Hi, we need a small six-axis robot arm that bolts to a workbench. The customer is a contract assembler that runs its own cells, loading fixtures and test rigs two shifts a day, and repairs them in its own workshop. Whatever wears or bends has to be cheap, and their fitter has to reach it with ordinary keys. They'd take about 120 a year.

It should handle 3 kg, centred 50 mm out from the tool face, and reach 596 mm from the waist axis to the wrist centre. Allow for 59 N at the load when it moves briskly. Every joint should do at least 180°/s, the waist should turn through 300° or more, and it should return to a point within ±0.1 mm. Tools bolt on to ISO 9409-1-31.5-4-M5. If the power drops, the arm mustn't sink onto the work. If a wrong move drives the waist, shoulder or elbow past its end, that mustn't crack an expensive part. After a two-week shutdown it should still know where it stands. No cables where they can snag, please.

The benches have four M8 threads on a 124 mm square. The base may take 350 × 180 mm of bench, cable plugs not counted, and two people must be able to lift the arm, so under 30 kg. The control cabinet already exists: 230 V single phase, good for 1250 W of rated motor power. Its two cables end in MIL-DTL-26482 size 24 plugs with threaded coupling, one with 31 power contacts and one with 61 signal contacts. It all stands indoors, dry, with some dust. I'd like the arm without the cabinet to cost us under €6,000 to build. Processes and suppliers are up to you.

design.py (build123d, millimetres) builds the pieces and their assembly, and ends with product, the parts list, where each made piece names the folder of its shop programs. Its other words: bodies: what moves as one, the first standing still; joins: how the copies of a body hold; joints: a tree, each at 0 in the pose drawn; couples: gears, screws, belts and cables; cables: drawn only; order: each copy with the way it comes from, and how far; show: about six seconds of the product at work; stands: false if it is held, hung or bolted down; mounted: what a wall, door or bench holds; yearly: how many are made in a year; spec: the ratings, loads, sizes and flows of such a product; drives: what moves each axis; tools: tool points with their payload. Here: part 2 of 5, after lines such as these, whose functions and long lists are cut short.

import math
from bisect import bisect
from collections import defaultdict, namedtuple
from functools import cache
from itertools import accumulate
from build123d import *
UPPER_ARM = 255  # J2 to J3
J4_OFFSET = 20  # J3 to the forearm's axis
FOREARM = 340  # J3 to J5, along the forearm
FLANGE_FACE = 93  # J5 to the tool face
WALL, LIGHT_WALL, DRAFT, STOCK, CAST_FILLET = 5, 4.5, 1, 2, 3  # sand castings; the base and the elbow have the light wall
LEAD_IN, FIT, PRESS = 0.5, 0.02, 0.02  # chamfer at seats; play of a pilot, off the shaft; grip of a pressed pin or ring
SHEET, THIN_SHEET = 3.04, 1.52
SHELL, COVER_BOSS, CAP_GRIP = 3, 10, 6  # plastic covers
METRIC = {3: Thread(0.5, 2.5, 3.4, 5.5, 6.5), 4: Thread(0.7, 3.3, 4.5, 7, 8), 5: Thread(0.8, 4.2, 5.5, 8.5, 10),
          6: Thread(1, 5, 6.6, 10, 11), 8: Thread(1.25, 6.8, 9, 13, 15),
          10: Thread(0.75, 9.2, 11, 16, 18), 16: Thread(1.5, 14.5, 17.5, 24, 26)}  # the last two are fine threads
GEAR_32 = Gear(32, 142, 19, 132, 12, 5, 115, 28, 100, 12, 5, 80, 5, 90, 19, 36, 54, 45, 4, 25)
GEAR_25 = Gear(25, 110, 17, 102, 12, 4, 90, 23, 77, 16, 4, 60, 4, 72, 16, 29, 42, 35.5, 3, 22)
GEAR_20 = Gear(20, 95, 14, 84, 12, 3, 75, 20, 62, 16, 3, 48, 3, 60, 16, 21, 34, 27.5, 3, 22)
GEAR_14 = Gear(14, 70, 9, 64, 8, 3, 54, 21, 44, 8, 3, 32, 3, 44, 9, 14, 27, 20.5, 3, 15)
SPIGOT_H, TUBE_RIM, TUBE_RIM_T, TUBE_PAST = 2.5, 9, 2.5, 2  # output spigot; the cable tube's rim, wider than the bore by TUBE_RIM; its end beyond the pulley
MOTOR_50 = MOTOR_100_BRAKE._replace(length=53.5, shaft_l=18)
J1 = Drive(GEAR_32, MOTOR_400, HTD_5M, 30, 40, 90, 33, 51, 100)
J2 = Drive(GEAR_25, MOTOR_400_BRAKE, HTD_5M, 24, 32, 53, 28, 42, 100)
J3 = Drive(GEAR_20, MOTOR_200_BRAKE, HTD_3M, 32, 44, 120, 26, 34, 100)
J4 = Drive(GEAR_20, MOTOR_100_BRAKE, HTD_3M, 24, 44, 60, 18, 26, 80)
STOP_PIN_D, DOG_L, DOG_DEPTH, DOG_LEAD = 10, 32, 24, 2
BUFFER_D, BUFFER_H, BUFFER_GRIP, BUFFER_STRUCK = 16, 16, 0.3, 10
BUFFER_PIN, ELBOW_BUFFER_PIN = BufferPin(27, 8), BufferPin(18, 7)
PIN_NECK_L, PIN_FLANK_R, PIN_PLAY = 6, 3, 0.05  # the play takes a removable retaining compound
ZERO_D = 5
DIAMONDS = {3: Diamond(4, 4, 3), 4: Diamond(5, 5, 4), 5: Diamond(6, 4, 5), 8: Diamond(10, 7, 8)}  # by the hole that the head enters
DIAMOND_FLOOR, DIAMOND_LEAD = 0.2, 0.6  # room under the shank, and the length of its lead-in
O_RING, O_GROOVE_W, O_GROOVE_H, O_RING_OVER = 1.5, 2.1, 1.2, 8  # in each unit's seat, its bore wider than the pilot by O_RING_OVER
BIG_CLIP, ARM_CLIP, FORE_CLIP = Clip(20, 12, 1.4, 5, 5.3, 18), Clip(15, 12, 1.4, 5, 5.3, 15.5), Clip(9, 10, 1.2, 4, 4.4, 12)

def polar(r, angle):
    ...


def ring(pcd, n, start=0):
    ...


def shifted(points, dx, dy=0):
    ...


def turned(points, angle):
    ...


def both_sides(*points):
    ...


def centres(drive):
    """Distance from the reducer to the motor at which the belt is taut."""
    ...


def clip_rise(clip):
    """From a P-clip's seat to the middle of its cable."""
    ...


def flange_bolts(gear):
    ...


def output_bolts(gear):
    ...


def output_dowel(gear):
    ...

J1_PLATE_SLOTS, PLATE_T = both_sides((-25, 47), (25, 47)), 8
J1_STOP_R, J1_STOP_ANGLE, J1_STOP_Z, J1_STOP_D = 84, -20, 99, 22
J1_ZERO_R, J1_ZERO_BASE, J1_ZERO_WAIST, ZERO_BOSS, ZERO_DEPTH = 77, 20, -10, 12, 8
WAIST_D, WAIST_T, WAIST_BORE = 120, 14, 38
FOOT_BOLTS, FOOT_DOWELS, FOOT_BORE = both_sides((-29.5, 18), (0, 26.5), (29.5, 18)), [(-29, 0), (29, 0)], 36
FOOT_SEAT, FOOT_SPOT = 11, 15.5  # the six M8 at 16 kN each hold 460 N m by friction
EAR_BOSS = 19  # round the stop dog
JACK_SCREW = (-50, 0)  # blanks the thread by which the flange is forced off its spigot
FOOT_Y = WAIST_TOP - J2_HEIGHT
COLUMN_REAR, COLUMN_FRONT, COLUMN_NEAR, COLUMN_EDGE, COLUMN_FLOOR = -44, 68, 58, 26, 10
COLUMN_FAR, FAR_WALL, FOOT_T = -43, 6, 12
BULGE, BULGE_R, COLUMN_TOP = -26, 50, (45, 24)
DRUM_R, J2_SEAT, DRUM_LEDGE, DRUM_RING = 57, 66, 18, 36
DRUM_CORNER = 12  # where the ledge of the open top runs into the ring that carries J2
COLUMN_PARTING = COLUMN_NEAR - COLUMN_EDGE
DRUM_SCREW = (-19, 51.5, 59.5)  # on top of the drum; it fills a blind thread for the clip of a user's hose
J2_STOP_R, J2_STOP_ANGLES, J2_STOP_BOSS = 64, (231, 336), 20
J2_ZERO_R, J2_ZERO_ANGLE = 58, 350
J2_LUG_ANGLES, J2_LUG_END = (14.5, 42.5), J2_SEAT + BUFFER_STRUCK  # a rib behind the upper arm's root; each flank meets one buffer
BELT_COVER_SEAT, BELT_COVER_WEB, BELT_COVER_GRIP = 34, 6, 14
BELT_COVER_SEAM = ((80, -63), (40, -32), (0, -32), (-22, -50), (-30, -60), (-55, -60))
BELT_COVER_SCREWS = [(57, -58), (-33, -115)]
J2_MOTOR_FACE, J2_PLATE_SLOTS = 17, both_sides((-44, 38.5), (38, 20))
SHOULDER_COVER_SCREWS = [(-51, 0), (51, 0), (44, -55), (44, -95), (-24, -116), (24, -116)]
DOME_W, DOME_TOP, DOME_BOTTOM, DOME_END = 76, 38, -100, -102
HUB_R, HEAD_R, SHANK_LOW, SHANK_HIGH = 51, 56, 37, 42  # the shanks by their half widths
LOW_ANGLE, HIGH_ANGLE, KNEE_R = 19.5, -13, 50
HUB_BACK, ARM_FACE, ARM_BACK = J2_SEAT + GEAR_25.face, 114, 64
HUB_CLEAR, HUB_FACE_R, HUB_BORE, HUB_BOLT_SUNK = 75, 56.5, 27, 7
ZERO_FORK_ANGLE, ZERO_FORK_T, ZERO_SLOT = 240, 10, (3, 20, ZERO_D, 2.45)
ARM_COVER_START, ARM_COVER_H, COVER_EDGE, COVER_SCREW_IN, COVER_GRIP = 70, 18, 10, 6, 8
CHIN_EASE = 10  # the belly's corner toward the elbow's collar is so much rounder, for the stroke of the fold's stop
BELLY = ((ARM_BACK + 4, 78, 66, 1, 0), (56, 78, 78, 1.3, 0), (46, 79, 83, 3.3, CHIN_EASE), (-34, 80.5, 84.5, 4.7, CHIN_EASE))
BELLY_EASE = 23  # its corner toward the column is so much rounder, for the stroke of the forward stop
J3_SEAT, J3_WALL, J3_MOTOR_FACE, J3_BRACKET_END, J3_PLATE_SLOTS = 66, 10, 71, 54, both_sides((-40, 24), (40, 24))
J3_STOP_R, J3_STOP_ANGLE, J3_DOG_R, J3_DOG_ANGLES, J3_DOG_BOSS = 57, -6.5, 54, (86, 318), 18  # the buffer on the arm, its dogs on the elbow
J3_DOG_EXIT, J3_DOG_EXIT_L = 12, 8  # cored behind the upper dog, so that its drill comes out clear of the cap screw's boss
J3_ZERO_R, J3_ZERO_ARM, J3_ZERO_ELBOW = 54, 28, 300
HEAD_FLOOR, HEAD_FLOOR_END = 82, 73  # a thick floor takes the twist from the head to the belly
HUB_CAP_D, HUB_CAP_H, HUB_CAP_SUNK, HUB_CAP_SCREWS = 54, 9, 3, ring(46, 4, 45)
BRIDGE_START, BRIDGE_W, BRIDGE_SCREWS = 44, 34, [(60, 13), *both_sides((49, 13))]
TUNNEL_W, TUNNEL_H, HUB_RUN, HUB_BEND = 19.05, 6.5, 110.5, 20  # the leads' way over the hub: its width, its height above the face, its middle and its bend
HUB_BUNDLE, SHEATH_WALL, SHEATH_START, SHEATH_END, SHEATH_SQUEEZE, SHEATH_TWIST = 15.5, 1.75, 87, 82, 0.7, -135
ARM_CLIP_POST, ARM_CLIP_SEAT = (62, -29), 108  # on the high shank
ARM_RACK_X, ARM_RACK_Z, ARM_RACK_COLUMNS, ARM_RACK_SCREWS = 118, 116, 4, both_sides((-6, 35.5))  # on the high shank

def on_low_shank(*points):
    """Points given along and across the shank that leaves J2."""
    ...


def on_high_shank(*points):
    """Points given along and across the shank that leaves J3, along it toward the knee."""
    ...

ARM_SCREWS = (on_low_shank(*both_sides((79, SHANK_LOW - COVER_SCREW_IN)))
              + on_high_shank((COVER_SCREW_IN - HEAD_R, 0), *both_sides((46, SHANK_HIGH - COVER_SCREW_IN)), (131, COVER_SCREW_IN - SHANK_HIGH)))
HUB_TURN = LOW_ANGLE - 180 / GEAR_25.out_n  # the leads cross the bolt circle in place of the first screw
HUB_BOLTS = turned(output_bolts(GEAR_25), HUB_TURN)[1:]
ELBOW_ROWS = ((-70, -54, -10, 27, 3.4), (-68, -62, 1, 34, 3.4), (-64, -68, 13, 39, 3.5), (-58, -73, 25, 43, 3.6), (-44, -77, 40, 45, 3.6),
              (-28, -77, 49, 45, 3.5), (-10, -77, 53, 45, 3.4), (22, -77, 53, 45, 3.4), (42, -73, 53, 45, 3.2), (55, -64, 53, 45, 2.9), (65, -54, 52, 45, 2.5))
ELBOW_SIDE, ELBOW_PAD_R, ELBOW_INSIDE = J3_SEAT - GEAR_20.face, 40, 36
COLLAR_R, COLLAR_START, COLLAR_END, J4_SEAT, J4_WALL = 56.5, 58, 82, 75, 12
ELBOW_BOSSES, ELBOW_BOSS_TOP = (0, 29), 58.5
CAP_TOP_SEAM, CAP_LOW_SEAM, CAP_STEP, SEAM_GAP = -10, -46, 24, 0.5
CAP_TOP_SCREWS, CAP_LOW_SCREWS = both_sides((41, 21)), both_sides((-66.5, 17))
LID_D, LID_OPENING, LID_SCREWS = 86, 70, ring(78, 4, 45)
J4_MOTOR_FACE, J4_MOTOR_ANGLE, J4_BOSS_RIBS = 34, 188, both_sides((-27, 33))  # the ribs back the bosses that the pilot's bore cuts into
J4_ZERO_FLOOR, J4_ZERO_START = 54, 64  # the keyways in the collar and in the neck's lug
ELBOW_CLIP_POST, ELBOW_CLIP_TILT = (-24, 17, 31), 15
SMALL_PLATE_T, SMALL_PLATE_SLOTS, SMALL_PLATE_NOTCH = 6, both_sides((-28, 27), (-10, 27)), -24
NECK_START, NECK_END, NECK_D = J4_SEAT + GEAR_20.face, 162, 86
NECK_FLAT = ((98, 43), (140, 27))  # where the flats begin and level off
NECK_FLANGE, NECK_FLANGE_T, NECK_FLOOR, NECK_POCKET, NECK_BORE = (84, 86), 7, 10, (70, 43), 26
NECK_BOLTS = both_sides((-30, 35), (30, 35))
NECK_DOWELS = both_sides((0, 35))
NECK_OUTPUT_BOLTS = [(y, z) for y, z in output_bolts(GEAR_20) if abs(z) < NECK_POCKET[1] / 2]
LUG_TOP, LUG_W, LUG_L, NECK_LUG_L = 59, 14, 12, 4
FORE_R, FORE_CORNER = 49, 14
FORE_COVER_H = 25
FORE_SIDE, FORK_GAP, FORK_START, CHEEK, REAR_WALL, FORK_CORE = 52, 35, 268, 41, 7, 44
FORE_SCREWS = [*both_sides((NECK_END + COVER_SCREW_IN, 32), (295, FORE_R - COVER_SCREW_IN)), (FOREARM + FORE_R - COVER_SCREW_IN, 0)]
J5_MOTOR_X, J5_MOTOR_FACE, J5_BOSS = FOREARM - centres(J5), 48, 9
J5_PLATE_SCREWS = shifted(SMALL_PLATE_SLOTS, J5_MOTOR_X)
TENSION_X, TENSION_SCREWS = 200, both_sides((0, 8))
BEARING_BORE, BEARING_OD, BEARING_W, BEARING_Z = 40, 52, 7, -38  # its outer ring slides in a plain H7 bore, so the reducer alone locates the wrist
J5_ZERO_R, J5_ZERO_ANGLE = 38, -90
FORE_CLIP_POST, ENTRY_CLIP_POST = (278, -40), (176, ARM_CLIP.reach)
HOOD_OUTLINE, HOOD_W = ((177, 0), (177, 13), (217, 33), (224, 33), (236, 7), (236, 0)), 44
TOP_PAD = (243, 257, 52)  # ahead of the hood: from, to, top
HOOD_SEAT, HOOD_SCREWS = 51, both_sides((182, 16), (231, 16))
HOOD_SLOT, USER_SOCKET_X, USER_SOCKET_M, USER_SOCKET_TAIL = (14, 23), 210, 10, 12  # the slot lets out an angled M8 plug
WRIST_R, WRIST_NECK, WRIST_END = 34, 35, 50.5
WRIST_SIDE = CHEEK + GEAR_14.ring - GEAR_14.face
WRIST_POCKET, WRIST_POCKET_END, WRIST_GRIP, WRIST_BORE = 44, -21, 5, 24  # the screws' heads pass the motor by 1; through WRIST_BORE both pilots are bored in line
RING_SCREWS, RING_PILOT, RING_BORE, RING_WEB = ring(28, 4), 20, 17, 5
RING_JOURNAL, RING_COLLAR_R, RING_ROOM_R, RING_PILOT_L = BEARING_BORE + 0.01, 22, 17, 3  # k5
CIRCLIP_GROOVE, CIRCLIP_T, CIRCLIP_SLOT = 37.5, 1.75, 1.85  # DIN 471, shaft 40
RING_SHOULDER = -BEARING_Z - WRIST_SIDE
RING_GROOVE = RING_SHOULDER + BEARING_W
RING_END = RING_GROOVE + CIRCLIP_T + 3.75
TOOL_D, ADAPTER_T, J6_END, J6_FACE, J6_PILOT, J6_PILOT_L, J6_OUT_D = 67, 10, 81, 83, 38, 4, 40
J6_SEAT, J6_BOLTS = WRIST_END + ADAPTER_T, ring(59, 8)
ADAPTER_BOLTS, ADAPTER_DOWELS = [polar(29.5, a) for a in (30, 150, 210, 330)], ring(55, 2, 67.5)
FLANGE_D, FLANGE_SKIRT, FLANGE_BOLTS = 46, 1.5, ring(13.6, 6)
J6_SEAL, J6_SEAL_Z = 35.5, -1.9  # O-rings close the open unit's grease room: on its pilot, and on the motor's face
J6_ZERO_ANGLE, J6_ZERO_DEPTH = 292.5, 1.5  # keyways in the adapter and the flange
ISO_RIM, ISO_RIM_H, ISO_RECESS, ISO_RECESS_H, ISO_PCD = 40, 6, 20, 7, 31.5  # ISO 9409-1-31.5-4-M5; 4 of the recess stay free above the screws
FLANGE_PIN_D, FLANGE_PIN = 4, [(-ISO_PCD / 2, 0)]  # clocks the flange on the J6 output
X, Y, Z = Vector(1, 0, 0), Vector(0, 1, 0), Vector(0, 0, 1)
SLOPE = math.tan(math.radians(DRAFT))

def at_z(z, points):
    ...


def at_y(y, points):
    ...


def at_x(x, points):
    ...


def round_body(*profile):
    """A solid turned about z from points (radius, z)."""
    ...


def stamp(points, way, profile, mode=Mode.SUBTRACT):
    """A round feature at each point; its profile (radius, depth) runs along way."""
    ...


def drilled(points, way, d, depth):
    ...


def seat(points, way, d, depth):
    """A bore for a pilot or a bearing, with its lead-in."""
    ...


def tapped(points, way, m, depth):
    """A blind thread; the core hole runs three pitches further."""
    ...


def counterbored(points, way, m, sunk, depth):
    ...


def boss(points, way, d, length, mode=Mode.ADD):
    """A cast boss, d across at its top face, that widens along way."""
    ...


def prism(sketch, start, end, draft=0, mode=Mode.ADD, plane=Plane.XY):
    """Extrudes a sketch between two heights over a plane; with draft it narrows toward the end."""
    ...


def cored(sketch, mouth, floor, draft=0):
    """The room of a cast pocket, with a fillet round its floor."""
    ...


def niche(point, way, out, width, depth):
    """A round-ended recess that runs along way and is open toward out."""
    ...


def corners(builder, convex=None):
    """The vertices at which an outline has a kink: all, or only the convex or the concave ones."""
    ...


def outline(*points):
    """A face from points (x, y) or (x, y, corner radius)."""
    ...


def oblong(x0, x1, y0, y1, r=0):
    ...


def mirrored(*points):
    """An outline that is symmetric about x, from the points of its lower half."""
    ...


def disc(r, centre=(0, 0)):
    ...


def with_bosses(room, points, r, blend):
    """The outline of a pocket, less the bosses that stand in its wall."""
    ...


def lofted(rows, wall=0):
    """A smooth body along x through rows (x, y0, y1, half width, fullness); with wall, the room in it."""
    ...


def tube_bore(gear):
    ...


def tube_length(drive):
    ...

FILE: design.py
def cable_tube(drive):
    """Lines the spinning bore; its rim, under z = 0, is trapped between the output and the link."""
    bore, r, rim, end = tube_bore(drive.gear) / 2, drive.gear.bore / 2 - 1, (drive.gear.bore + TUBE_RIM) / 2 - 0.05, -tube_length(drive)
    return round_body((bore + 2, 0), (rim, 0), (rim, -TUBE_RIM_T), (r, -TUBE_RIM_T), (r, end + 0.3), (r - 0.3, end), (bore + 0.5, end), (bore, end + 0.5), (bore, -2))


def make_j1_cable_tube():
    return cable_tube(J1)


def make_j2_cable_tube():
    return cable_tube(J2)


def make_elbow_cable_tube():
    return cable_tube(J3)


def necked_pin(size):
    """z = 0 lies in the mouth of its seat, where the neck begins."""
    with BuildPart() as pin:
        prism(disc((STOP_PIN_D - PIN_PLAY) / 2), -size.seat, BUFFER_H)
        chamfer(pin.edges().filter_by(GeomType.CIRCLE), LEAD_IN)
        with BuildSketch(Plane.XZ):
            with Locations((size.neck / 2 + PIN_FLANK_R, PIN_NECK_L / 2)):
                SlotCenterToCenter(PIN_NECK_L, 2 * PIN_FLANK_R, rotation=90)
        revolve(axis=Axis.Z, mode=Mode.SUBTRACT)
    return pin.part


def make_buffer_pin():
    return necked_pin(BUFFER_PIN)


def make_elbow_buffer_pin():
    return necked_pin(ELBOW_BUFFER_PIN)


def diamond_hole(points, way, d):
    drilled(points, way, DIAMONDS[d].shank_d - PRESS, DIAMONDS[d].shank_l + DIAMOND_FLOOR)


def output_seat(gear, centre, way, dowel):
    """What a link has where it lies on a reducer's output: the recess for the spigot, and the diamond pin's hole."""
    seat([centre], way, gear.spigot, SPIGOT_H)
    diamond_hole(dowel, way, gear.dowel)


# ================================================================ waist flange and shoulder
def waist_ear():
    """Carries the stop dog and the zero hole."""
    end = J1_STOP_R + EAR_BOSS / 2 + 1
    return Rot(0, 0, J1_STOP_ANGLE) * outline((45, -21), (end, -10, 9), (end, 14, 9), (45, 29))


def make_waist_flange():
    dog = polar(J1_STOP_R, J1_STOP_ANGLE)
    with BuildPart() as flange:
        with BuildSketch() as plan:
            Circle(WAIST_D / 2)
            add(waist_ear())
            fillet(corners(plan), 12)
        extrude(amount=WAIST_T)
        prism(disc(EAR_BOSS / 2, dog), WAIST_T, DOG_DEPTH)
        output_seat(GEAR_32, (0, 0, 0), Z, at_z(0, output_dowel(GEAR_32)))
        drilled([(0, 0, 0)], Z, WAIST_BORE, WAIST_T)
        counterbored(at_z(WAIST_T, output_bolts(GEAR_32)), -Z, 5, 5.5, WAIST_T)
        drilled(at_z(0, FOOT_BOLTS), Z, 8, WAIST_T)
        drilled(at_z(0, [JACK_SCREW]), Z, 6, WAIST_T)
        drilled(at_z(0, FOOT_DOWELS[:1]), Z, 8 - PRESS, WAIST_T)
        diamond_hole(at_z(WAIST_T, FOOT_DOWELS[1:]), -Z, 8)
        drilled([(*dog, 0)], Z, STOP_PIN_D - PRESS, DOG_DEPTH)
        drilled([(*polar(J1_ZERO_R, J1_ZERO_WAIST), 0)], Z, ZERO_D, WAIST_T)
    return flange.part


def column(inset, floor, far):
    """The column with its front bulge and its rounded near edges, drafted both ways from the parting."""
    side = outline((COLUMN_REAR + inset, FOOT_Y + floor), (COLUMN_FRONT - inset, FOOT_Y + floor), (COLUMN_FRONT - inset, BULGE - inset / 5, BULGE_R - inset),
                   (COLUMN_TOP[0] - inset, COLUMN_TOP[1] - inset / 2), (COLUMN_REAR + inset, COLUMN_TOP[1] - inset / 2))
    with BuildPart() as part:
        prism(side, COLUMN_PARTING, COLUMN_NEAR - inset, DRAFT)
        prism(side, COLUMN_PARTING, far, DRAFT)
        rim = part.faces().sort_by(Axis.Z)[-1].edges().sort_by(Axis.Y)[1:-1]
        fillet(rim, COLUMN_EDGE - inset - 0.5)
    return part.part


def drum_radius(z):
    return DRUM_R - abs(z - COLUMN_PARTING) * SLOPE


def j2_stops():
    return [polar(J2_STOP_R, angle) for angle in J2_STOP_ANGLES]


def j2_plate_screws():
    return turned(shifted(J2_PLATE_SLOTS, centres(J2)), -90)


def belt_cover_place(grow=0):
    """The part of the column's near side that the belt cover takes."""
    with BuildSketch() as sketch:
        add(outline((BELT_COVER_SEAM[-1][0], FOOT_Y + FOOT_T), (BELT_COVER_SEAM[0][0], FOOT_Y + FOOT_T), *BELT_COVER_SEAM))
        if grow:
            offset(amount=grow, kind=Kind.INTERSECTION)
    return sketch.sketch


def belt_window():
    """For the motor pulley, the belt and the nearest screw of the foot."""
    return Rot(0, 0, -90) * mirrored((30, -26), (88, -26, 14), (88, -9, 3), (-FOOT_Y - FOOT_T, -9))


@cache
def shoulder_skin(stock=0):
    far, near = COLUMN_FAR - stock, J2_SEAT + stock
    with BuildPart() as skin:
        add(column(0, -stock - 1.5, far))
        if not stock:
            split(bisect_by=Plane((0, FOOT_Y, 0), z_dir=Y))
        prism(belt_cover_place(), COLUMN_NEAR + 1, BELT_COVER_SEAT, DRAFT, Mode.SUBTRACT)
        stamp([(0, 0, 0)], Z, tuple((drum_radius(z), z) for z in (far, COLUMN_PARTING, near)), Mode.ADD)
        roots = [polar(DRUM_R, angle) for angle in J2_STOP_ANGLES]
        zero = [polar(J2_ZERO_R, J2_ZERO_ANGLE - back) for back in (0, 5)]  # runs into the stop's boss
        for points, r in ((j2_stops() + roots, J2_STOP_BOSS / 2), (zero, ZERO_BOSS / 2)):
            stamp(at_z(0, points), Z, ((r / 2, COLUMN_PARTING - 10), (r + 0.3, COLUMN_PARTING), (r - 0.4, near)), Mode.ADD)
    return skin.part


def shoulder_opening():
    """The far side is open for the motor and its screws."""
    return outline((-34, -109, 7), (34, -109, 7), (34, -38, 3), (46, -26, 3), (46, 30), (-46, 30), (-46, -26, 3), (-34, -38, 3))


def open_top(stock=0, gap=0):
    """Seen along x: the drum's top is open for the foot's screws."""
    ledge, top, far, near = DRUM_LEDGE + gap, DRUM_R + WALL, COLUMN_FAR - stock - 1, DRUM_RING - gap
    return outline((ledge, far), (top, far), (top, near), (ledge, near, DRUM_CORNER - gap))


@cache
def shoulder_room(stock=0):
    inside, far = COLUMN_NEAR - WALL, COLUMN_FAR + FAR_WALL
    with BuildPart() as room:
        add(column(WALL, COLUMN_FLOOR, far))
        prism(belt_cover_place(WALL), BELT_COVER_SEAT - BELT_COVER_WEB, COLUMN_NEAR, mode=Mode.SUBTRACT)
        stamp([(0, 0, 0)], Z, tuple((drum_radius(z) - WALL, z) for z in (far, COLUMN_PARTING, inside)), Mode.ADD)
        prism(oblong(-40, 55, FOOT_Y, FOOT_Y + FOOT_T), far, inside, mode=Mode.SUBTRACT)
        prism(belt_window(), J2_MOTOR_FACE, inside)
        drilled(at_y(FOOT_Y + FOOT_T - 2, FOOT_BOLTS), Y, FOOT_SPOT - 0.5, FOOT_SEAT + stock - FOOT_T + 2)  # stock on the screws' seats
        boss(at_z(J2_MOTOR_FACE + PLATE_T - stock, j2_plate_screws()), Z, 11, 35, Mode.SUBTRACT)
        for stop, d in zip(j2_stops(), (J2_STOP_BOSS + 6, J2_STOP_BOSS - 1)):  # the first fills its corner
            boss(at_z(J2_SEAT - BUFFER_PIN.seat - 8, [stop]), Z, d, BUFFER_PIN.seat, Mode.SUBTRACT)
        boss(at_z(far + 5, SHOULDER_COVER_SCREWS[:2]), -Z, 8, 6, Mode.SUBTRACT)
        prism(shoulder_opening(), COLUMN_FAR - stock - 1, far + 1)
        prism(open_top(stock), -60, 60, plane=Plane.YZ)
        prism(disc(GEAR_25.pilot / 2 - 2), inside - 1, J2_SEAT + stock + 1)
    return room.part


def make_shoulder():
    with BuildPart() as shoulder:
        add(shoulder_skin())
        add(shoulder_room(), mode=Mode.SUBTRACT)
        seat([(0, 0, J2_SEAT)], -Z, GEAR_25.pilot, J2_SEAT - COLUMN_NEAR + WALL)
        tapped(at_z(J2_SEAT, flange_bolts(GEAR_25)), -Z, GEAR_25.m, 9)
        drilled(at_z(J2_SEAT, j2_stops()), -Z, STOP_PIN_D, BUFFER_PIN.seat + 1)
        drilled([(*polar(J2_ZERO_R, J2_ZERO_ANGLE), J2_SEAT)], -Z, ZERO_D, ZERO_DEPTH)
        tapped(at_z(J2_MOTOR_FACE + PLATE_T, j2_plate_screws()), Z, 4, 10)
        drilled(at_z(BELT_COVER_SEAT, BELT_COVER_SCREWS), -Z, 3, BELT_COVER_WEB)
        drilled(at_z(COLUMN_FAR, SHOULDER_COVER_SCREWS[2:]), Z, 3, FAR_WALL)
        tapped(at_z(COLUMN_FAR, SHOULDER_COVER_SCREWS[:2]), Z, 3, 7)
        drilled([(0, FOOT_Y, 0)], Y, FOOT_BORE, FOOT_T)
        drilled(at_y(FOOT_Y, FOOT_BOLTS), Y, METRIC[8].clear, FOOT_T)
        drilled(at_y(FOOT_Y + FOOT_SEAT, FOOT_BOLTS), Y, FOOT_SPOT, FOOT_T - FOOT_SEAT)
        drilled(at_y(FOOT_Y, FOOT_DOWELS), Y, 8, FOOT_T)
        drilled([DRUM_SCREW], Y, METRIC[3].sink, WALL)
        tapped([DRUM_SCREW], -Y, 3, 6)
    return shoulder.part


def make_belt_cover():
    """The column's near side below the drum."""
    with BuildPart() as room:
        add(column(SHELL, 0, 0))
        for x, y in BELT_COVER_SCREWS:
            niche((x, y, 0), Z, (x, 0, 0), COVER_BOSS, COLUMN_NEAR)
        niche((*BELT_COVER_SCREWS[0], 0), Z, Z.cross(Vector(BELT_COVER_SEAM[0]) - Vector(BELT_COVER_SEAM[1])), COVER_BOSS, COLUMN_NEAR)  # squares the seam's corner
    with BuildPart() as cover:
        add(column(0, 0, 0))
        prism(belt_cover_place(-0.8), BELT_COVER_SEAT, COLUMN_NEAR + 1, mode=Mode.INTERSECT)
        add(room.part, mode=Mode.SUBTRACT)
        drilled([(0, 0, 0)], Z, 2 * (DRUM_R + SEAM_GAP), COLUMN_NEAR)
        for x, y in BELT_COVER_SCREWS:
            niche((x, y, BELT_COVER_SEAT + BELT_COVER_GRIP), Z, (x, 0, 0), METRIC[3].sink, COLUMN_NEAR)
        drilled(at_z(0, BELT_COVER_SCREWS), Z, METRIC[3].clear, COLUMN_NEAR)
    return cover.part


def make_shoulder_cover():
    """Closes the far side and the top of the drum."""
    def dome(inset):
        half = DOME_W / 2 - inset
        with BuildPart() as part:
            prism(outline((-half, DOME_BOTTOM + inset, 22 - inset), (half, DOME_BOTTOM + inset, 22 - inset), (half, DOME_TOP - inset, half - 1), (-half, DOME_TOP - inset, half - 1)),
                  COLUMN_FAR, DOME_END + inset)
            fillet(part.faces().sort_by(Axis.Z)[0].edges(), COVER_EDGE - inset)
        return part.part

    with BuildPart() as cover:
        rim = [(drum_radius(z), z) for z in (COLUMN_FAR, COLUMN_PARTING, DRUM_RING)]
        add(round_body(*rim, *[(r - SHELL, z) for r, z in rim[::-1]]))
        prism(open_top(gap=SEAM_GAP), -DRUM_R, DRUM_R, mode=Mode.INTERSECT, plane=Plane.YZ)
        with BuildSketch(Plane.XY.offset(COLUMN_FAR)) as flange:
            Circle(drum_radius(COLUMN_FAR))
            add(oblong(COLUMN_REAR + 1.5, 51, FOOT_Y + 11, 0))
            fillet(corners(flange), 8)
        extrude(amount=-SHELL)
        add(dome(0))
        add(dome(SHELL), mode=Mode.SUBTRACT)
        drilled(at_z(COLUMN_FAR, SHOULDER_COVER_SCREWS), -Z, METRIC[3].clear, SHELL)
    return cover.part


# ================================================================ upper arm
def shanks(start, stop, inset, corner=None, ease=0):
    """The cranked band, from start beyond J2 to stop short of J3; with a corner radius it starts at the inside of the knee."""
    low, high, bend = SHANK_LOW - inset, SHANK_HIGH - inset, math.radians(LOW_ANGLE - HIGH_ANGLE)
    knee = UPPER_ARM * math.sin(math.radians(-HIGH_ANGLE)) / math.sin(bend)
    past = (high - low * math.cos(bend)) / math.sin(bend)
    a, b, c, d, cut = on_low_shank((start, -low), (knee - past, -low), (knee + past, low), (start, low), (start, (knee - past - start) * math.tan(bend) - low))
    e, f = on_high_shank((stop, high), (stop, -high))
    if corner:
        return outline((*cut, corner + BELLY_EASE), (*e, corner + ease), (*f, corner), (*c, KNEE_R - inset), (*d, corner))
    return outline(a, (*b, KNEE_R + inset), e, f, (*c, KNEE_R - inset), d)


@cache
def arm_outline(start=0, inset=0):
    """With the hub if it starts at J2, else cut square with round corners."""
    with BuildSketch() as sketch:
        add(shanks(0, 0, inset))
        add(disc(HEAD_R - inset, (UPPER_ARM, 0)))
        add(disc(HUB_R - inset))
        fillet(corners(sketch, False), 30 + inset)
        if start:
            add(Rot(0, 0, LOW_ANGLE) * oblong(-HUB_R - 1, start, -HUB_R - 1, HUB_R + 1), mode=Mode.SUBTRACT)
            offset(amount=-WALL)
            offset(amount=WALL)
    return sketch.sketch


def j3_plate_screws():
    return on_high_shank(*shifted(J3_PLATE_SLOTS, centres(J3)))


def j3_stop():
    return on_high_shank(polar(J3_STOP_R, J3_STOP_ANGLE))


def j3_zero_hole():
    return on_high_shank(polar(J3_ZERO_R, J3_ZERO_ARM))


def arm_rack_screws():
    return on_high_shank(*shifted(ARM_RACK_SCREWS, ARM_RACK_X))


def j2_lug():
    with BuildSketch() as sketch:
        add(outline((0, 0), *[polar(HUB_CLEAR + 6, angle) for angle in J2_LUG_ANGLES]))
        Circle(HUB_FACE_R + 1, mode=Mode.SUBTRACT)
        fillet(sketch.vertices(), 2)
    return sketch.sketch


def plate_brackets():
    """In the belly's corners, under the motor plate's rear screws."""
    with BuildSketch() as sketch:
        with Locations(*on_high_shank(*both_sides((centres(J3) + 60, 44)))):
            RectangleRounded(52, 52, 6, rotation=HIGH_ANGLE)
    return sketch.sketch


def head_floor():
    with BuildSketch() as sketch:
        add(oblong(HEAD_R / 2, HEAD_FLOOR_END, -HEAD_R, HEAD_R))
        Circle(GEAR_20.od / 2 - 1, mode=Mode.SUBTRACT)
    return Pos(UPPER_ARM, 0) * Rot(0, 0, 180 + HIGH_ANGLE) * sketch.sketch


def zero_fork(start, end, width, r):
    """Guides the gauge pin into the shoulder's zero hole."""
    return Rot(0, 0, ZERO_FORK_ANGLE) * oblong(HUB_R + start, HUB_R + end, -width / 2, width / 2, r)


@cache
def upper_arm_skin(stock=0):
    face = ARM_FACE + stock
    with BuildPart() as belly:  # holds the J3 motor
        loft([Plane.XY.offset(z) * shanks(start, stop, inset, 12, ease) for z, start, stop, inset, ease in BELLY], ruled=True)
        fillet(belly.faces().sort_by(Axis.Z)[0].edges(), 7)
    with BuildPart() as arm:
        prism(arm_outline(), face, ARM_BACK, DRAFT)
        fillet(arm.faces().sort_by(Axis.Z)[0].edges(), 3)
        back = HUB_BACK - STOCK
        stamp([(0, 0, 0)], Z, ((HUB_CLEAR + 1, ARM_BACK - 1), (HUB_CLEAR, back - CAST_FILLET), (HUB_CLEAR - CAST_FILLET, back)))
        prism(j2_lug(), back, J2_LUG_END, DRAFT)
        if not stock:
            drilled([(0, 0, HUB_BACK)], -Z, 2 * HUB_FACE_R, STOCK)
        prism(zero_fork(-5, 9, 14, 1.5), face, ARM_FACE - ZERO_FORK_T, DRAFT)
        add(belly.part)
    return arm.part


@cache
def upper_arm_room(stock=0):
    face = ARM_FACE + stock
    with BuildPart() as room:
        add(cored(with_bosses(arm_outline(HUB_CLEAR + WALL, WALL), ARM_SCREWS[2:] + arm_rack_screws(), 4, 4), face, ARM_BACK + WALL, 1.5 * DRAFT))
        boss(at_z(face, ARM_SCREWS[:2]), -Z, 12, face - ARM_BACK, Mode.SUBTRACT)
        boss(at_z(ARM_CLIP_SEAT + stock, on_high_shank(ARM_CLIP_POST, (ARM_CLIP_POST[0], WALL - SHANK_HIGH))), -Z, 12, ARM_CLIP_SEAT - ARM_BACK, Mode.SUBTRACT)
        boss([(UPPER_ARM, 0, J3_SEAT + J3_WALL)], -Z, 2 * HEAD_R + 18, J3_WALL, Mode.SUBTRACT)
        prism(head_floor(), ARM_BACK, HEAD_FLOOR, 1.5 * DRAFT, Mode.SUBTRACT)
        belly, mouth = (BELLY[2][1] + WALL, BELLY[2][2] + WALL, 8, 6), J3_MOTOR_FACE + 4
        add(cored(shanks(*belly, CHIN_EASE), mouth, BELLY[-1][0] + WALL, DRAFT))
        prism(shanks(*belly), mouth, J3_BRACKET_END, DRAFT)  # round the motor's flange
        prism(plate_brackets(), J3_BRACKET_END, ARM_BACK + WALL, DRAFT, Mode.SUBTRACT)
        boss(at_z(J3_MOTOR_FACE + stock, j3_plate_screws()), -Z, 10, 8, Mode.SUBTRACT)
    return room.part


def over_hub(section, start, end):
    """Sweeps a section up J2's axis from z = start, round the bend, and along the low shank to x = end."""
    with BuildPart() as swept:
        with BuildLine(Plane.XZ) as path:
            FilletPolyline((0, start), (0, HUB_RUN), (end, HUB_RUN), radius=HUB_BEND)
        with BuildSketch(Plane.XY.offset(start)):
            add(section)
        sweep(path=path.line)
    return swept.part


def sheath_bed():
    """A groove with a round floor, which follows the inside of the bend."""
    r = TUNNEL_W / 2
    with BuildSketch() as section:
        Circle(r)
        add(oblong(-r, 0, -r, r))
    return over_hub(section.sketch, SHEATH_START, HUB_CLEAR + 2 * WALL)


def make_upper_arm():
    head = (UPPER_ARM, 0, J3_SEAT)
    with BuildPart() as arm:
        add(upper_arm_skin())
        add(upper_arm_room(), mode=Mode.SUBTRACT)
        output_seat(GEAR_25, (0, 0, HUB_BACK), Z, at_z(HUB_BACK, turned(output_dowel(GEAR_25), HUB_TURN + 180)))
        drilled([(0, 0, HUB_BACK)], Z, HUB_BORE, ARM_FACE - HUB_BACK)
        add(Rot(0, 0, LOW_ANGLE) * sheath_bed(), mode=Mode.SUBTRACT)
        counterbored(at_z(ARM_FACE, HUB_BOLTS), -Z, 4, HUB_BOLT_SUNK, ARM_FACE - HUB_BACK)
        prism(zero_fork(*ZERO_SLOT), HUB_BACK, ARM_FACE, mode=Mode.SUBTRACT)
        tapped(at_z(ARM_FACE, ARM_SCREWS), -Z, 3, 9)
        tapped(at_z(ARM_FACE, on_low_shank(*HUB_CAP_SCREWS, *BRIDGE_SCREWS) + arm_rack_screws()), -Z, 3, 7)
        tapped(at_z(ARM_CLIP_SEAT, on_high_shank(ARM_CLIP_POST)), -Z, ARM_CLIP.m, 9)
        drilled([head], -Z, GEAR_20.od + 2, 5)
        seat([head], Z, GEAR_20.pilot, J3_WALL)
        drilled(at_z(J3_SEAT, on_high_shank(*flange_bolts(GEAR_20))), Z, GEAR_20.m, J3_WALL)
        drilled(at_z(ARM_BACK, j3_stop()), Z, STOP_PIN_D, HEAD_FLOOR - ARM_BACK)
        drilled(at_z(ARM_BACK, j3_zero_hole()), Z, ZERO_D, HEAD_FLOOR - ARM_BACK)
        tapped(at_z(J3_MOTOR_FACE, j3_plate_screws()), -Z, 4, 9)
    return arm.part


def cover_rooms(inside, height, screws):
    """A side cover is hollowed in two steps: their outlines and depths."""
    return (with_bosses(inside(SHELL), screws, 5.5, 4.2), height - 8), (with_bosses(inside(7), screws, 6, 4.2), height - 2.5)


def side_cover(shape, inside, height, screws):
    """A flat cover with a rounded edge; its rim lies on z = 0."""
    with BuildPart() as cover:
        prism(shape, 0, height)
        fillet(cover.faces().sort_by(Axis.Z)[-1].edges(), COVER_EDGE)
        for room, depth in cover_rooms(inside, height, screws):
            prism(room, 0, depth, mode=Mode.SUBTRACT)
        counterbored(at_z(height, screws), -Z, 3, COVER_GRIP, height)
    return cover.part


def tunnel(start, end):
    return Rot(0, 0, LOW_ANGLE) * oblong(start, end, -TUNNEL_W / 2, TUNNEL_W / 2)


def arm_cover_inside(inset):
    return arm_outline(ARM_COVER_START + SHELL, inset)


def make_arm_cover():
    with BuildPart() as cover:
        add(side_cover(arm_outline(), arm_cover_inside, ARM_COVER_H, ARM_SCREWS))
        split(bisect_by=Plane((*polar(ARM_COVER_START, LOW_ANGLE), 0), z_dir=(*polar(1, LOW_ANGLE), 0)))
        prism(tunnel(ARM_COVER_START - 1, ARM_COVER_START + 9), 0, TUNNEL_H, mode=Mode.SUBTRACT)
    return cover.part

def make_hub_cap():
    with BuildPart() as cap:
        prism(disc(HUB_CAP_D / 2), 0, HUB_CAP_H)
        fillet(cap.faces().sort_by(Axis.Z)[-1].edges(), 3)
        prism(with_bosses(disc(HUB_CAP_D / 2 - SHELL), HUB_CAP_SCREWS, 4.5, 2), 0, TUNNEL_H, mode=Mode.SUBTRACT)
        drilled([(0, 0, HUB_RUN - ARM_FACE)], X, TUNNEL_W, HUB_CAP_D)
        for x, y in HUB_CAP_SCREWS:
            niche((x, y, HUB_CAP_H), -Z, (x, y, 0), METRIC[3].sink, HUB_CAP_SUNK)
        drilled(at_z(0, HUB_CAP_SCREWS), Z, METRIC[3].clear, HUB_CAP_H)
    return cap.part


def make_cable_bridge():
    """Clamps the sheathed leads into their bed: the upper arm's grip on the J2 loop. Its saddle is flared at both ends."""
    r, end = TUNNEL_W / 2, ARM_COVER_START - 0.3
    with BuildPart() as bridge:
        prism(oblong(BRIDGE_START, end, -BRIDGE_W / 2, BRIDGE_W / 2, 2), 0, HUB_CAP_H)
        stamp([(0, 0, HUB_RUN - ARM_FACE - SHEATH_SQUEEZE)], X, ((r + SHEATH_SQUEEZE, BRIDGE_START), (r, BRIDGE_START + 2), (r, end - 2), (r + SHEATH_SQUEEZE, end)))
        counterbored(at_z(HUB_CAP_H, BRIDGE_SCREWS), -Z, 3, HUB_CAP_SUNK, HUB_CAP_H)
    return bridge.part


# ================================================================ elbow
J3_CENTRE = (0, -J4_OFFSET)


def j4_points(*points):
    """Points (y, z), given along and across the J4 belt."""
    return turned(points, J4_MOTOR_ANGLE)


def j4_plate_screws():
    return j4_points(*shifted(SMALL_PLATE_SLOTS, centres(J4)))


def j3_dogs():
    return shifted([polar(J3_DOG_R, angle) for angle in J3_DOG_ANGLES], *J3_CENTRE)


def elbow_zero_hole():
    return shifted([polar(J3_ZERO_R, J3_ZERO_ELBOW)], *J3_CENTRE)


def collar_keyway():
    """Seen along y, on Plane.XZ."""
    return oblong(J4_ZERO_START, COLLAR_END + ZERO_D, -ZERO_D / 2, ZERO_D / 2, 2.45)


def behind_seam(top, low, step):
    return outline((-90, -90), (low, -90), (low, step), (top, step), (top, 70), (-90, 70))


@cache
def elbow_skin(stock=0):
    side = ELBOW_SIDE + stock
    with BuildPart() as skin:
        add(lofted(ELBOW_ROWS))
        stamp([(0, 0, 0)], X, ((COLLAR_R - 16, COLLAR_START - 8), (COLLAR_R - 1.5, COLLAR_START - 1), (COLLAR_R, COLLAR_START + 1), (COLLAR_R, COLLAR_END + 2 * stock)), Mode.ADD)
        for way in (1, -1) if stock else ():
            split(bisect_by=Plane((COLLAR_END + stock + 1.5, 0, 0), z_dir=(1, 0, way * 1.5 * SLOPE)), keep=Keep.BOTTOM)
        boss(at_z(side, [J3_CENTRE]), -Z, 2 * ELBOW_PAD_R, 20)
        boss(at_z(-side, [J3_CENTRE]), Z, LID_D, 20)
        boss(at_z(side, j3_dogs()), -Z, J3_DOG_BOSS, DOG_DEPTH + stock)
        boss(at_z(side, elbow_zero_hole()), -Z, ZERO_BOSS, DOG_DEPTH + stock)
        boss([(x, ELBOW_BOSS_TOP + stock, 0) for x in ELBOW_BOSSES], -Y, 12, 9 + stock)
    return skin.part


@cache
def elbow_room(stock=0):
    front = J4_SEAT - J4_WALL
    with BuildPart() as room:
        add(lofted(ELBOW_ROWS, LIGHT_WALL))
        split(bisect_by=Plane.YZ.offset(front), keep=Keep.BOTTOM)
        stamp(at_x(44, j4_points((centres(J4), 0))), X, ((15.5, 0), (15.5, front - 44)), Mode.ADD)  # room for the motor pulley
        boss(at_z(ELBOW_INSIDE - STOCK, [J3_CENTRE]), Z, 2 * ELBOW_PAD_R - 3, 15, Mode.SUBTRACT)
        boss(at_z(-ELBOW_INSIDE - 2, [J3_CENTRE]), -Z, LID_D - 1, 15, Mode.SUBTRACT)
        boss(at_z(ELBOW_SIDE - DOG_DEPTH, j3_dogs()), Z, J3_DOG_BOSS - 1, DOG_DEPTH, Mode.SUBTRACT)
        x, y, z = ELBOW_CLIP_POST
        boss(at_x(x, [(y, z), (y, z + 6)]), X, 11, 11, Mode.SUBTRACT)
        boss([(x, 42, 0) for x in ELBOW_BOSSES], Y, 13, 12, Mode.SUBTRACT)
        boss(at_x(J4_MOTOR_FACE + SMALL_PLATE_T - stock, j4_plate_screws()), X, 8.5, 30, Mode.SUBTRACT)
        boss(at_x(front - 16, j4_points(*shifted(J4_BOSS_RIBS, centres(J4)))), X, 10, 20, Mode.SUBTRACT)
        boss(cap_screws(-12), -X, 11, 16, Mode.SUBTRACT)
        boss(at_z(ELBOW_SIDE - DOG_DEPTH, j3_dogs()[:1]), -Z, J3_DOG_EXIT, J3_DOG_EXIT_L)
        prism(disc(LID_OPENING / 2, J3_CENTRE), -ELBOW_SIDE - stock - 1, -20)
        prism(behind_seam(CAP_TOP_SEAM - stock, CAP_LOW_SEAM - stock, CAP_STEP), -55, 55)
    return room.part


def make_elbow():
    axis = (J4_SEAT, 0, 0)
    with BuildPart() as elbow:
        add(elbow_skin())
        add(elbow_room(), mode=Mode.SUBTRACT)
        output_seat(GEAR_20, (*J3_CENTRE, ELBOW_SIDE), -Z, at_z(ELBOW_SIDE, shifted(output_dowel(GEAR_20), *J3_CENTRE)))
        drilled(at_z(ELBOW_SIDE, [J3_CENTRE]), -Z, NECK_BORE, ELBOW_SIDE - ELBOW_INSIDE)
        drilled(at_z(ELBOW_SIDE, shifted(output_bolts(GEAR_20), *J3_CENTRE)), -Z, METRIC[3].clear, ELBOW_SIDE - ELBOW_INSIDE)
        drilled(at_z(ELBOW_INSIDE, [J3_CENTRE]), -Z, LID_OPENING - 1, STOCK)
        drilled(at_z(ELBOW_SIDE, j3_dogs()), -Z, STOP_PIN_D - PRESS, DOG_DEPTH)  # right through, so that a bent dog can be driven out
        drilled(at_z(ELBOW_SIDE, elbow_zero_hole()), -Z, ZERO_D, ZERO_DEPTH)
        prism(collar_keyway(), -J4_ZERO_FLOOR, -COLLAR_R - 1, mode=Mode.SUBTRACT, plane=Plane.XZ)
        drilled([ELBOW_CLIP_POST], X, ARM_CLIP.m, 11)
        drilled(at_z(-ELBOW_SIDE, shifted(LID_SCREWS, *J3_CENTRE)), Z, 3, ELBOW_SIDE - ELBOW_INSIDE)  # tapped right through the lid's seat
        drilled([axis], X, GEAR_20.od + 1, COLLAR_END - J4_SEAT)
        seat([axis], -X, GEAR_20.pilot, GEAR_20.pilot_l + 0.5)
        tapped(at_x(J4_SEAT, j4_points(*flange_bolts(GEAR_20))), -X, GEAR_20.m, 7)
        tapped(at_x(J4_MOTOR_FACE + SMALL_PLATE_T, j4_plate_screws()), X, 3, 7)
        tapped(cap_screws(), X, 3, 7)
        tapped([(x, ELBOW_BOSS_TOP, 0) for x in ELBOW_BOSSES], -Y, 5, 10)  # for a valve or a lifting eye
    return elbow.part


def cap_screws(back=0):
    return at_x(CAP_TOP_SEAM - back, CAP_TOP_SCREWS) + at_x(CAP_LOW_SEAM - back, CAP_LOW_SCREWS)


def make_elbow_cap():
    with BuildPart() as room:
        add(lofted(ELBOW_ROWS, SHELL))
        for x, y, z in cap_screws(-1):
            niche((x, y, z), -X, (0, y + J4_OFFSET, z), COVER_BOSS, 60)
    with BuildPart() as cap:
        add(lofted(ELBOW_ROWS))
        prism(behind_seam(CAP_TOP_SEAM, CAP_LOW_SEAM, CAP_STEP + SEAM_GAP), -55, 55, mode=Mode.INTERSECT)
        add(room.part, mode=Mode.SUBTRACT)
        for x, y, z in cap_screws(CAP_GRIP):
            niche((x, y, z), -X, (0, y + J4_OFFSET, z), METRIC[3].sink, 60)
        drilled(cap_screws(), -X, METRIC[3].clear, CAP_GRIP)
    return cap.part


def make_elbow_lid():
    with BuildPart() as lid:
        prism(disc(LID_D / 2), 0, THIN_SHEET)
        drilled(at_z(0, LID_SCREWS), Z, METRIC[3].clear, THIN_SHEET)
    return lid.part


# ================================================================ neck and forearm
def lug_keyway():
    return oblong(J4_ZERO_FLOOR, LUG_TOP + ZERO_D, -ZERO_D / 2, ZERO_D / 2, 1.6)


def make_neck():
    flange = NECK_END - NECK_FLANGE_T
    (x0, z0), (x1, z1) = NECK_FLAT
    high, wide = (size / 2 for size in NECK_FLANGE)
    with BuildPart() as neck:
        stamp([(0, 0, 0)], X, ((NECK_D / 2, NECK_START), (NECK_D / 2, flange)), Mode.ADD)
        for side in (1, -1):
            prism(outline((x0, side * z0), (x1, side * z1), (flange, side * z1), (flange, side * (z0 + 5)), (x0, side * (z0 + 5))), -50, 50, mode=Mode.SUBTRACT, plane=Plane.XZ)
        prism(mirrored((-high - 2, -wide, 9), (high + 2, -wide, 9), (high + 2, -LUG_W / 2, 7), (LUG_TOP, -LUG_W / 2, 2)), flange, NECK_END, plane=Plane.YZ)
        prism(oblong(high + 2, LUG_TOP, -wide, wide), flange, NECK_END - NECK_LUG_L, mode=Mode.SUBTRACT, plane=Plane.YZ)
        prism(lug_keyway(), flange, NECK_END, mode=Mode.SUBTRACT, plane=Plane.YZ)
        prism(oblong(-NECK_POCKET[0] / 2, NECK_POCKET[0] / 2, -NECK_POCKET[1] / 2, NECK_POCKET[1] / 2, 7), NECK_END, NECK_START + NECK_FLOOR, mode=Mode.SUBTRACT, plane=Plane.YZ)
        output_seat(GEAR_20, (NECK_START, 0, 0), X, at_x(NECK_START, turned(output_dowel(GEAR_20), 90)))
        drilled([(NECK_START, 0, 0)], X, NECK_BORE, NECK_FLOOR)
        drilled(at_x(NECK_START, NECK_OUTPUT_BOLTS), X, METRIC[3].clear, NECK_FLOOR)
        drilled(at_x(flange, NECK_BOLTS), X, METRIC[6].clear, NECK_FLANGE_T)
        drilled(at_x(flange, NECK_DOWELS), X, 5, NECK_FLANGE_T)
    return neck.part


@cache
def fore_outline(inset=0):
    r = FORE_R - inset
    with BuildSketch() as sketch:
        add(mirrored((NECK_END + inset, -r, FORE_CORNER - inset), (FOREARM, -r)))
        add(disc(r, (FOREARM, 0)))
    return sketch.sketch


@cache
def forearm_skin(stock=0):
    swell = FORE_SIDE * SLOPE
    with BuildPart() as skin:
        for side in (1, -1):
            prism(fore_outline(-swell), 0, side * (FORE_SIDE + stock), DRAFT)
            prism(oblong(NECK_END - stock - 2, NECK_END + 5, 4 - FORE_R, FORE_R - 4), 0, side * 44, DRAFT)  # the neck's pad
            prism(oblong(NECK_END - stock - 2, NECK_END + 5, FORE_CORNER - FORE_R - 3, FORE_R - FORE_CORNER + 3), 0, side * (FORE_SIDE + stock), DRAFT)
            prism(oblong(NECK_END - stock - 2, NECK_END + LUG_L, 40, LUG_TOP, 1.5), 0, side * LUG_W / 2, 2 * DRAFT)
            prism(oblong(HOOD_OUTLINE[0][0], HOOD_OUTLINE[-1][0] + 1, 46, HOOD_SEAT + stock + (stock and 0.5)), 0, side * (HOOD_W / 2 + 1), DRAFT if stock else 0)
            prism(oblong(*TOP_PAD[:2], 45, TOP_PAD[2], 1.5), 0, side * HOOD_W / 2, DRAFT)
        if not stock:
            split(bisect_by=Plane.YZ.offset(NECK_END))
    return skin.part


def fore_pocket(*more):
    return with_bosses(fore_outline(WALL), [*FORE_SCREWS, *more], 5, 4)


@cache
def forearm_room(stock=0):
    out, axis = FORE_SIDE + stock + 1, [(FOREARM, 0)]
    with BuildPart() as room:
        add(cored(fore_pocket(), out, CHEEK))
        add(cored(fore_pocket(FORE_CLIP_POST), -out, -CHEEK))
        boss(at_z(CHEEK + 3, axis), -Z, GEAR_14.od + 8, 4, Mode.SUBTRACT)
        boss(at_z(BEARING_Z - BEARING_W, axis), Z, BEARING_OD + 10, 6, Mode.SUBTRACT)
        boss(at_z(J5_MOTOR_FACE + stock, j5_bosses()), -Z, J5_BOSS, J5_MOTOR_FACE + stock - CHEEK + 1, Mode.SUBTRACT)
        start, inside = NECK_END + REAR_WALL, FORE_R - WALL
        prism(mirrored((start, -23, 3), (NECK_END + 18, -23, 3), (NECK_END + 18, -inside, 3), (FORK_START - WALL, -inside, 5)), -CHEEK - CAST_FILLET - 1, FORK_GAP)
        prism(oblong(start, NECK_END + 25, -inside, inside, 3), -26, 26)  # between the neck's screws
        boss(at_y(HOOD_SEAT - USER_SOCKET_TAIL + 0.5, HOOD_SCREWS), Y, 9, 6, Mode.SUBTRACT)
        boss([(USER_SOCKET_X, HOOD_SEAT - USER_SOCKET_TAIL + 0.5, 0)], Y, 20, 6, Mode.SUBTRACT)
        boss(at_z(clip_rise(ARM_CLIP), [ENTRY_CLIP_POST, (start + 1, ENTRY_CLIP_POST[1])]), Z, 11, FORK_GAP, Mode.SUBTRACT)
        prism(oblong(J5_MOTOR_X - 24, J5_MOTOR_X + 23, -22, 22, 4), FORK_GAP - 1, CHEEK + stock + 1)
        prism(oblong(FORK_START, FOREARM + FORE_R + 5, -FORE_R - 5, FORE_R + 5), -FORK_GAP, FORK_GAP)
        prism(disc(FORK_CORE / 2, axis[0]), -FORE_SIDE, FORE_SIDE)
    return room.part


def j5_bosses():
    """Under the J5 motor plate and its tension block."""
    return J5_PLATE_SCREWS + shifted(TENSION_SCREWS, TENSION_X)


def j5_zero_hole():
    return shifted([polar(J5_ZERO_R, J5_ZERO_ANGLE)], FOREARM)


def make_forearm():
    with BuildPart() as fork:
        add(forearm_skin())
        add(forearm_room(), mode=Mode.SUBTRACT)
        seat([(FOREARM, 0, CHEEK + 3)], -Z, GEAR_14.od, 3)
        drilled([(FOREARM, 0, CHEEK)], -Z, GEAR_14.out_d + 2, CHEEK - FORK_GAP)
        drilled(at_z(CHEEK, shifted(flange_bolts(GEAR_14), FOREARM)), -Z, 3, CHEEK - FORK_GAP)
        tapped(at_z(J5_MOTOR_FACE, j5_bosses()), -Z, 3, 7)
        seat([(FOREARM, 0, BEARING_Z - BEARING_W)], Z, BEARING_OD, BEARING_W - BEARING_Z - FORK_GAP)
        drilled(at_z(-CHEEK, j5_zero_hole()), Z, ZERO_D, CHEEK - FORK_GAP)
        for side in (1, -1):
            tapped(at_z(side * FORE_SIDE, FORE_SCREWS), -side * Z, 3, 9)
        tapped(at_z(-FORE_SIDE, [FORE_CLIP_POST]), Z, FORE_CLIP.m, 8.5)
        tapped(at_z(clip_rise(ARM_CLIP), [ENTRY_CLIP_POST]), Z, ARM_CLIP.m, 9)
        drilled([(NECK_END, 0, 0)], X, 36, REAR_WALL + 0.5)
        tapped(at_x(NECK_END, NECK_BOLTS), X, 6, 11)
        drilled(at_x(NECK_END, NECK_DOWELS[:1]), X, 5 - PRESS, REAR_WALL)
        diamond_hole(at_x(NECK_END, NECK_DOWELS[1:]), X, 5)
        tapped(at_y(HOOD_SEAT, HOOD_SCREWS), -Y, 3, 7)
        drilled([(USER_SOCKET_X, HOOD_SEAT, 0)], -Y, USER_SOCKET_M, USER_SOCKET_TAIL)
    return fork.part


def make_forearm_cover():
    return side_cover(fore_outline(), fore_outline, FORE_COVER_H, FORE_SCREWS)


def make_hood():
    """Shields the user socket and its plug on top of the forearm."""
    with BuildPart() as room:
        prism(outline((188, 0), (188, 15), (217, 29.5), (222, 29.5), (225, 23), (225, 0)), SHELL - HOOD_W / 2, HOOD_W / 2 - SHELL)
        wide, high = HOOD_SLOT
        prism(outline((0, -wide / 2), (high, -wide / 2, 6), (high, wide / 2, 6), (0, wide / 2)), USER_SOCKET_X, HOOD_OUTLINE[-1][0], plane=Plane.YZ)
    with BuildPart() as hood:
        prism(outline(*[(*p, 5) if p[1] else p for p in HOOD_OUTLINE]), -HOOD_W / 2, HOOD_W / 2)
        fillet([e for e in hood.edges() if abs(e.center().Z) > HOOD_W / 2 - 0.1 and e.center().Y > 0.1], 3)
        add(room.part, mode=Mode.SUBTRACT)
        for x, z in HOOD_SCREWS:  # the corners are recessed for the heads
            out = [math.copysign(10 - METRIC[3].sink / 2, v) for v in (x - USER_SOCKET_X, z)]
            prism(Pos(x + out[0], z + out[1]) * oblong(-10, 10, -10, 10, METRIC[3].sink / 2), -CAP_GRIP, -40, mode=Mode.SUBTRACT, plane=Plane.XZ)
        drilled(at_y(0, HOOD_SCREWS), Y, METRIC[3].clear, CAP_GRIP)
    return hood.part


def make_tension_block():
    with BuildPart() as block:
        prism(oblong(-4, 4, -12, 12), 0, 8)
        drilled(at_z(0, TENSION_SCREWS), Z, METRIC[3].clear, 8)
        drilled([(-4, 0, SMALL_PLATE_T / 2)], X, METRIC[3].clear, 8)
    return block.part


# ================================================================ wrist
def wrist_pocket():
    half = WRIST_POCKET / 2
    return oblong(-half, half, -half, half, 6.5)


def make_wrist_body():
    with BuildPart() as wrist:
        stamp([(0, 0, 0)], X, ((WRIST_R, WRIST_NECK), (WRIST_R, WRIST_END)), Mode.ADD)
        prism(oblong(-WRIST_R, WRIST_END, -WRIST_R, WRIST_R), -WRIST_SIDE, WRIST_SIDE, mode=Mode.INTERSECT)
        with BuildSketch(Plane.XY.offset(-WRIST_SIDE)):
            Circle(WRIST_R)
            add(oblong(0, WRIST_NECK, -WRIST_R, WRIST_R))
        extrude(amount=2 * WRIST_SIDE)
        half = WRIST_POCKET / 2
        prism(wrist_pocket(), WRIST_END, WRIST_POCKET_END, mode=Mode.SUBTRACT, plane=Plane.YZ)
        output_seat(GEAR_14, (0, 0, WRIST_SIDE), -Z, at_z(WRIST_SIDE, output_dowel(GEAR_14)))
        counterbored(at_z(-WRIST_SIDE, output_bolts(GEAR_14)), Z, 3, 2 * WRIST_SIDE - WRIST_GRIP, 2 * WRIST_SIDE)  # driven from the far side
        drilled([(0, 0, WRIST_SIDE)], -Z, WRIST_BORE, WRIST_SIDE - half)
        seat([(0, 0, -WRIST_SIDE)], Z, RING_PILOT, WRIST_SIDE - half)
        drilled([(J5_ZERO_R, 0, -WRIST_SIDE)], Z, ZERO_D, WRIST_SIDE - half)
        drilled(at_z(-WRIST_SIDE, RING_SCREWS), Z, 3, WRIST_SIDE - half)
        tapped(at_x(WRIST_END, ADAPTER_BOLTS), -X, 3, 8)
        drilled(at_x(WRIST_END, ADAPTER_DOWELS[:1]), -X, 3 - PRESS, 5)
        diamond_hole(at_x(WRIST_END, ADAPTER_DOWELS[1:]), -X, 3)
    return wrist.part


def make_wrist_ring():
    """The hollow journal of the far cheek; z = 0 lies on the wrist body."""
    pilot, r, groove, wide = RING_PILOT / 2 - FIT / 2, RING_JOURNAL / 2, CIRCLIP_GROOVE / 2, RING_GROOVE + CIRCLIP_SLOT
    with BuildPart() as journal:
        add(round_body((RING_BORE / 2, -RING_PILOT_L), (pilot - LEAD_IN, -RING_PILOT_L), (pilot, LEAD_IN - RING_PILOT_L), (pilot, 0), (RING_COLLAR_R, 0), (RING_COLLAR_R, RING_SHOULDER),
                       (r, RING_SHOULDER), (r, RING_GROOVE), (groove, RING_GROOVE), (groove, wide), (r, wide), (r, RING_END - LEAD_IN), (r - LEAD_IN, RING_END),
                       (RING_ROOM_R, RING_END), (RING_ROOM_R, RING_WEB), (RING_BORE / 2 + 1, RING_WEB), (RING_BORE / 2, RING_WEB - 1)))
        drilled(at_z(0, RING_SCREWS), Z, METRIC[3].clear, RING_WEB)
    return journal.part


def j6_keyway(r):
    return Rot(0, 0, J6_ZERO_ANGLE) * oblong(r - J6_ZERO_DEPTH, r + ZERO_D, -ZERO_D / 2, ZERO_D / 2, 1.2)


def face_groove(bore):
    """For an O-ring of this bore, in a face on z = 0."""
    middle = (bore + O_RING) / 2
    return round_body(*[(middle + side * O_GROOVE_W / 2, z) for side, z in ((-1, 0), (1, 0), (1, O_GROOVE_H), (-1, O_GROOVE_H))])


def make_j6_adapter():
    """Between the J6 motor and its reducer; z = 0 lies on the wrist body."""
    with BuildPart() as adapter:
        prism(disc(TOOL_D / 2), 0, ADAPTER_T)
        chamfer(adapter.edges().filter_by(GeomType.CIRCLE), LEAD_IN)
        seat([(0, 0, 0)], Z, MOTOR_50.pilot, ADAPTER_T)
        seat([(0, 0, ADAPTER_T)], -Z, J6_PILOT, J6_PILOT_L + 0.5)
        drilled(at_z(0, ring(MOTOR_50.pcd, 4, 45)), Z, MOTOR_50.m, ADAPTER_T)
        drilled(at_z(0, J6_BOLTS), Z, 3, ADAPTER_T)
        counterbored(at_z(ADAPTER_T, ADAPTER_BOLTS), -Z, 3, 4, ADAPTER_T)
        drilled(at_z(0, ADAPTER_DOWELS), Z, 3, 6)
        add(face_groove(J6_SEAL), mode=Mode.SUBTRACT)
        prism(j6_keyway(TOOL_D / 2), 0, ADAPTER_T, mode=Mode.SUBTRACT)
    return adapter.part


def make_tool_flange():
    """ISO 9409-1-31.5-4-M5; z = 0 lies on the J6 output, whose bore it closes."""
    top, r, rim = FLANGE_FACE - J6_FACE, FLANGE_D / 2, ISO_RIM / 2 - FIT / 2
    with BuildPart() as flange:
        stamp([(0, 0, 0)], Z, ((r - LEAD_IN, -FLANGE_SKIRT), (r, LEAD_IN - FLANGE_SKIRT), (r, top - ISO_RIM_H), (rim, top - ISO_RIM_H), (rim, top - LEAD_IN), (rim - LEAD_IN, top)), Mode.ADD)
        seat([(0, 0, -FLANGE_SKIRT)], Z, J6_OUT_D, FLANGE_SKIRT)
        seat([(0, 0, top)], -Z, ISO_RECESS, ISO_RECESS_H)
        drilled(at_z(0, ring(ISO_PCD, 4, 45)), Z, 5, top)
        drilled(at_z(0, [(ISO_PCD / 2, 0)]), Z, 5, top)  # takes the tool's dowel
        diamond_hole(at_z(0, FLANGE_PIN), Z, FLANGE_PIN_D)
        drilled(at_z(0, FLANGE_BOLTS), Z, METRIC[3].clear, top)
        prism(j6_keyway(r), -FLANGE_SKIRT, top, mode=Mode.SUBTRACT)
    return flange.part


# ================================================================ bought: strain wave units
def thread_depth(m):
    return 2.4 * m


def make_reducer_housing(gear):
    r, pilot, hub, out = gear.od / 2, gear.pilot / 2 - FIT / 2, gear.hub / 2 + 0.05, gear.out_d / 2 + 0.05
    with BuildPart() as housing:
        add(round_body((hub, -gear.pilot_l), (pilot - LEAD_IN, -gear.pilot_l), (pilot, LEAD_IN - gear.pilot_l), (pilot, 0), (r - 0.01, 0), (r - 0.01, gear.ring - LEAD_IN),
                       (r - LEAD_IN, gear.ring), (out, gear.ring), (out, gear.ring / 2 - 0.05), (hub, gear.ring / 2 - 0.05)))
        drilled(at_z(0, flange_bolts(gear)), Z, METRIC[gear.m].clear, gear.ring)
        if gear is not GEAR_14:
            add(face_groove(gear.pilot + O_RING_OVER), mode=Mode.SUBTRACT)
    return housing.part


def make_reducer_output(gear):
    bore, r, spigot, top, rim = gear.bore / 2, gear.out_d / 2, gear.spigot / 2 - FIT / 2, gear.face + SPIGOT_H - 0.3, (gear.bore + TUBE_RIM) / 2
    with BuildPart() as output:
        add(round_body((bore, gear.ring / 2), (r, gear.ring / 2), (r, gear.face - LEAD_IN), (r - LEAD_IN, gear.face), (spigot, gear.face), (spigot, top - LEAD_IN),
                       (spigot - LEAD_IN, top), (rim, top), (rim, gear.face), (bore, gear.face)))
        drilled(at_z(gear.face, output_bolts(gear)), -Z, gear.out_m, thread_depth(gear.out_m))
        drilled(at_z(gear.face, output_dowel(gear)), -Z, gear.dowel, 1.5 * gear.dowel)
    return output.part
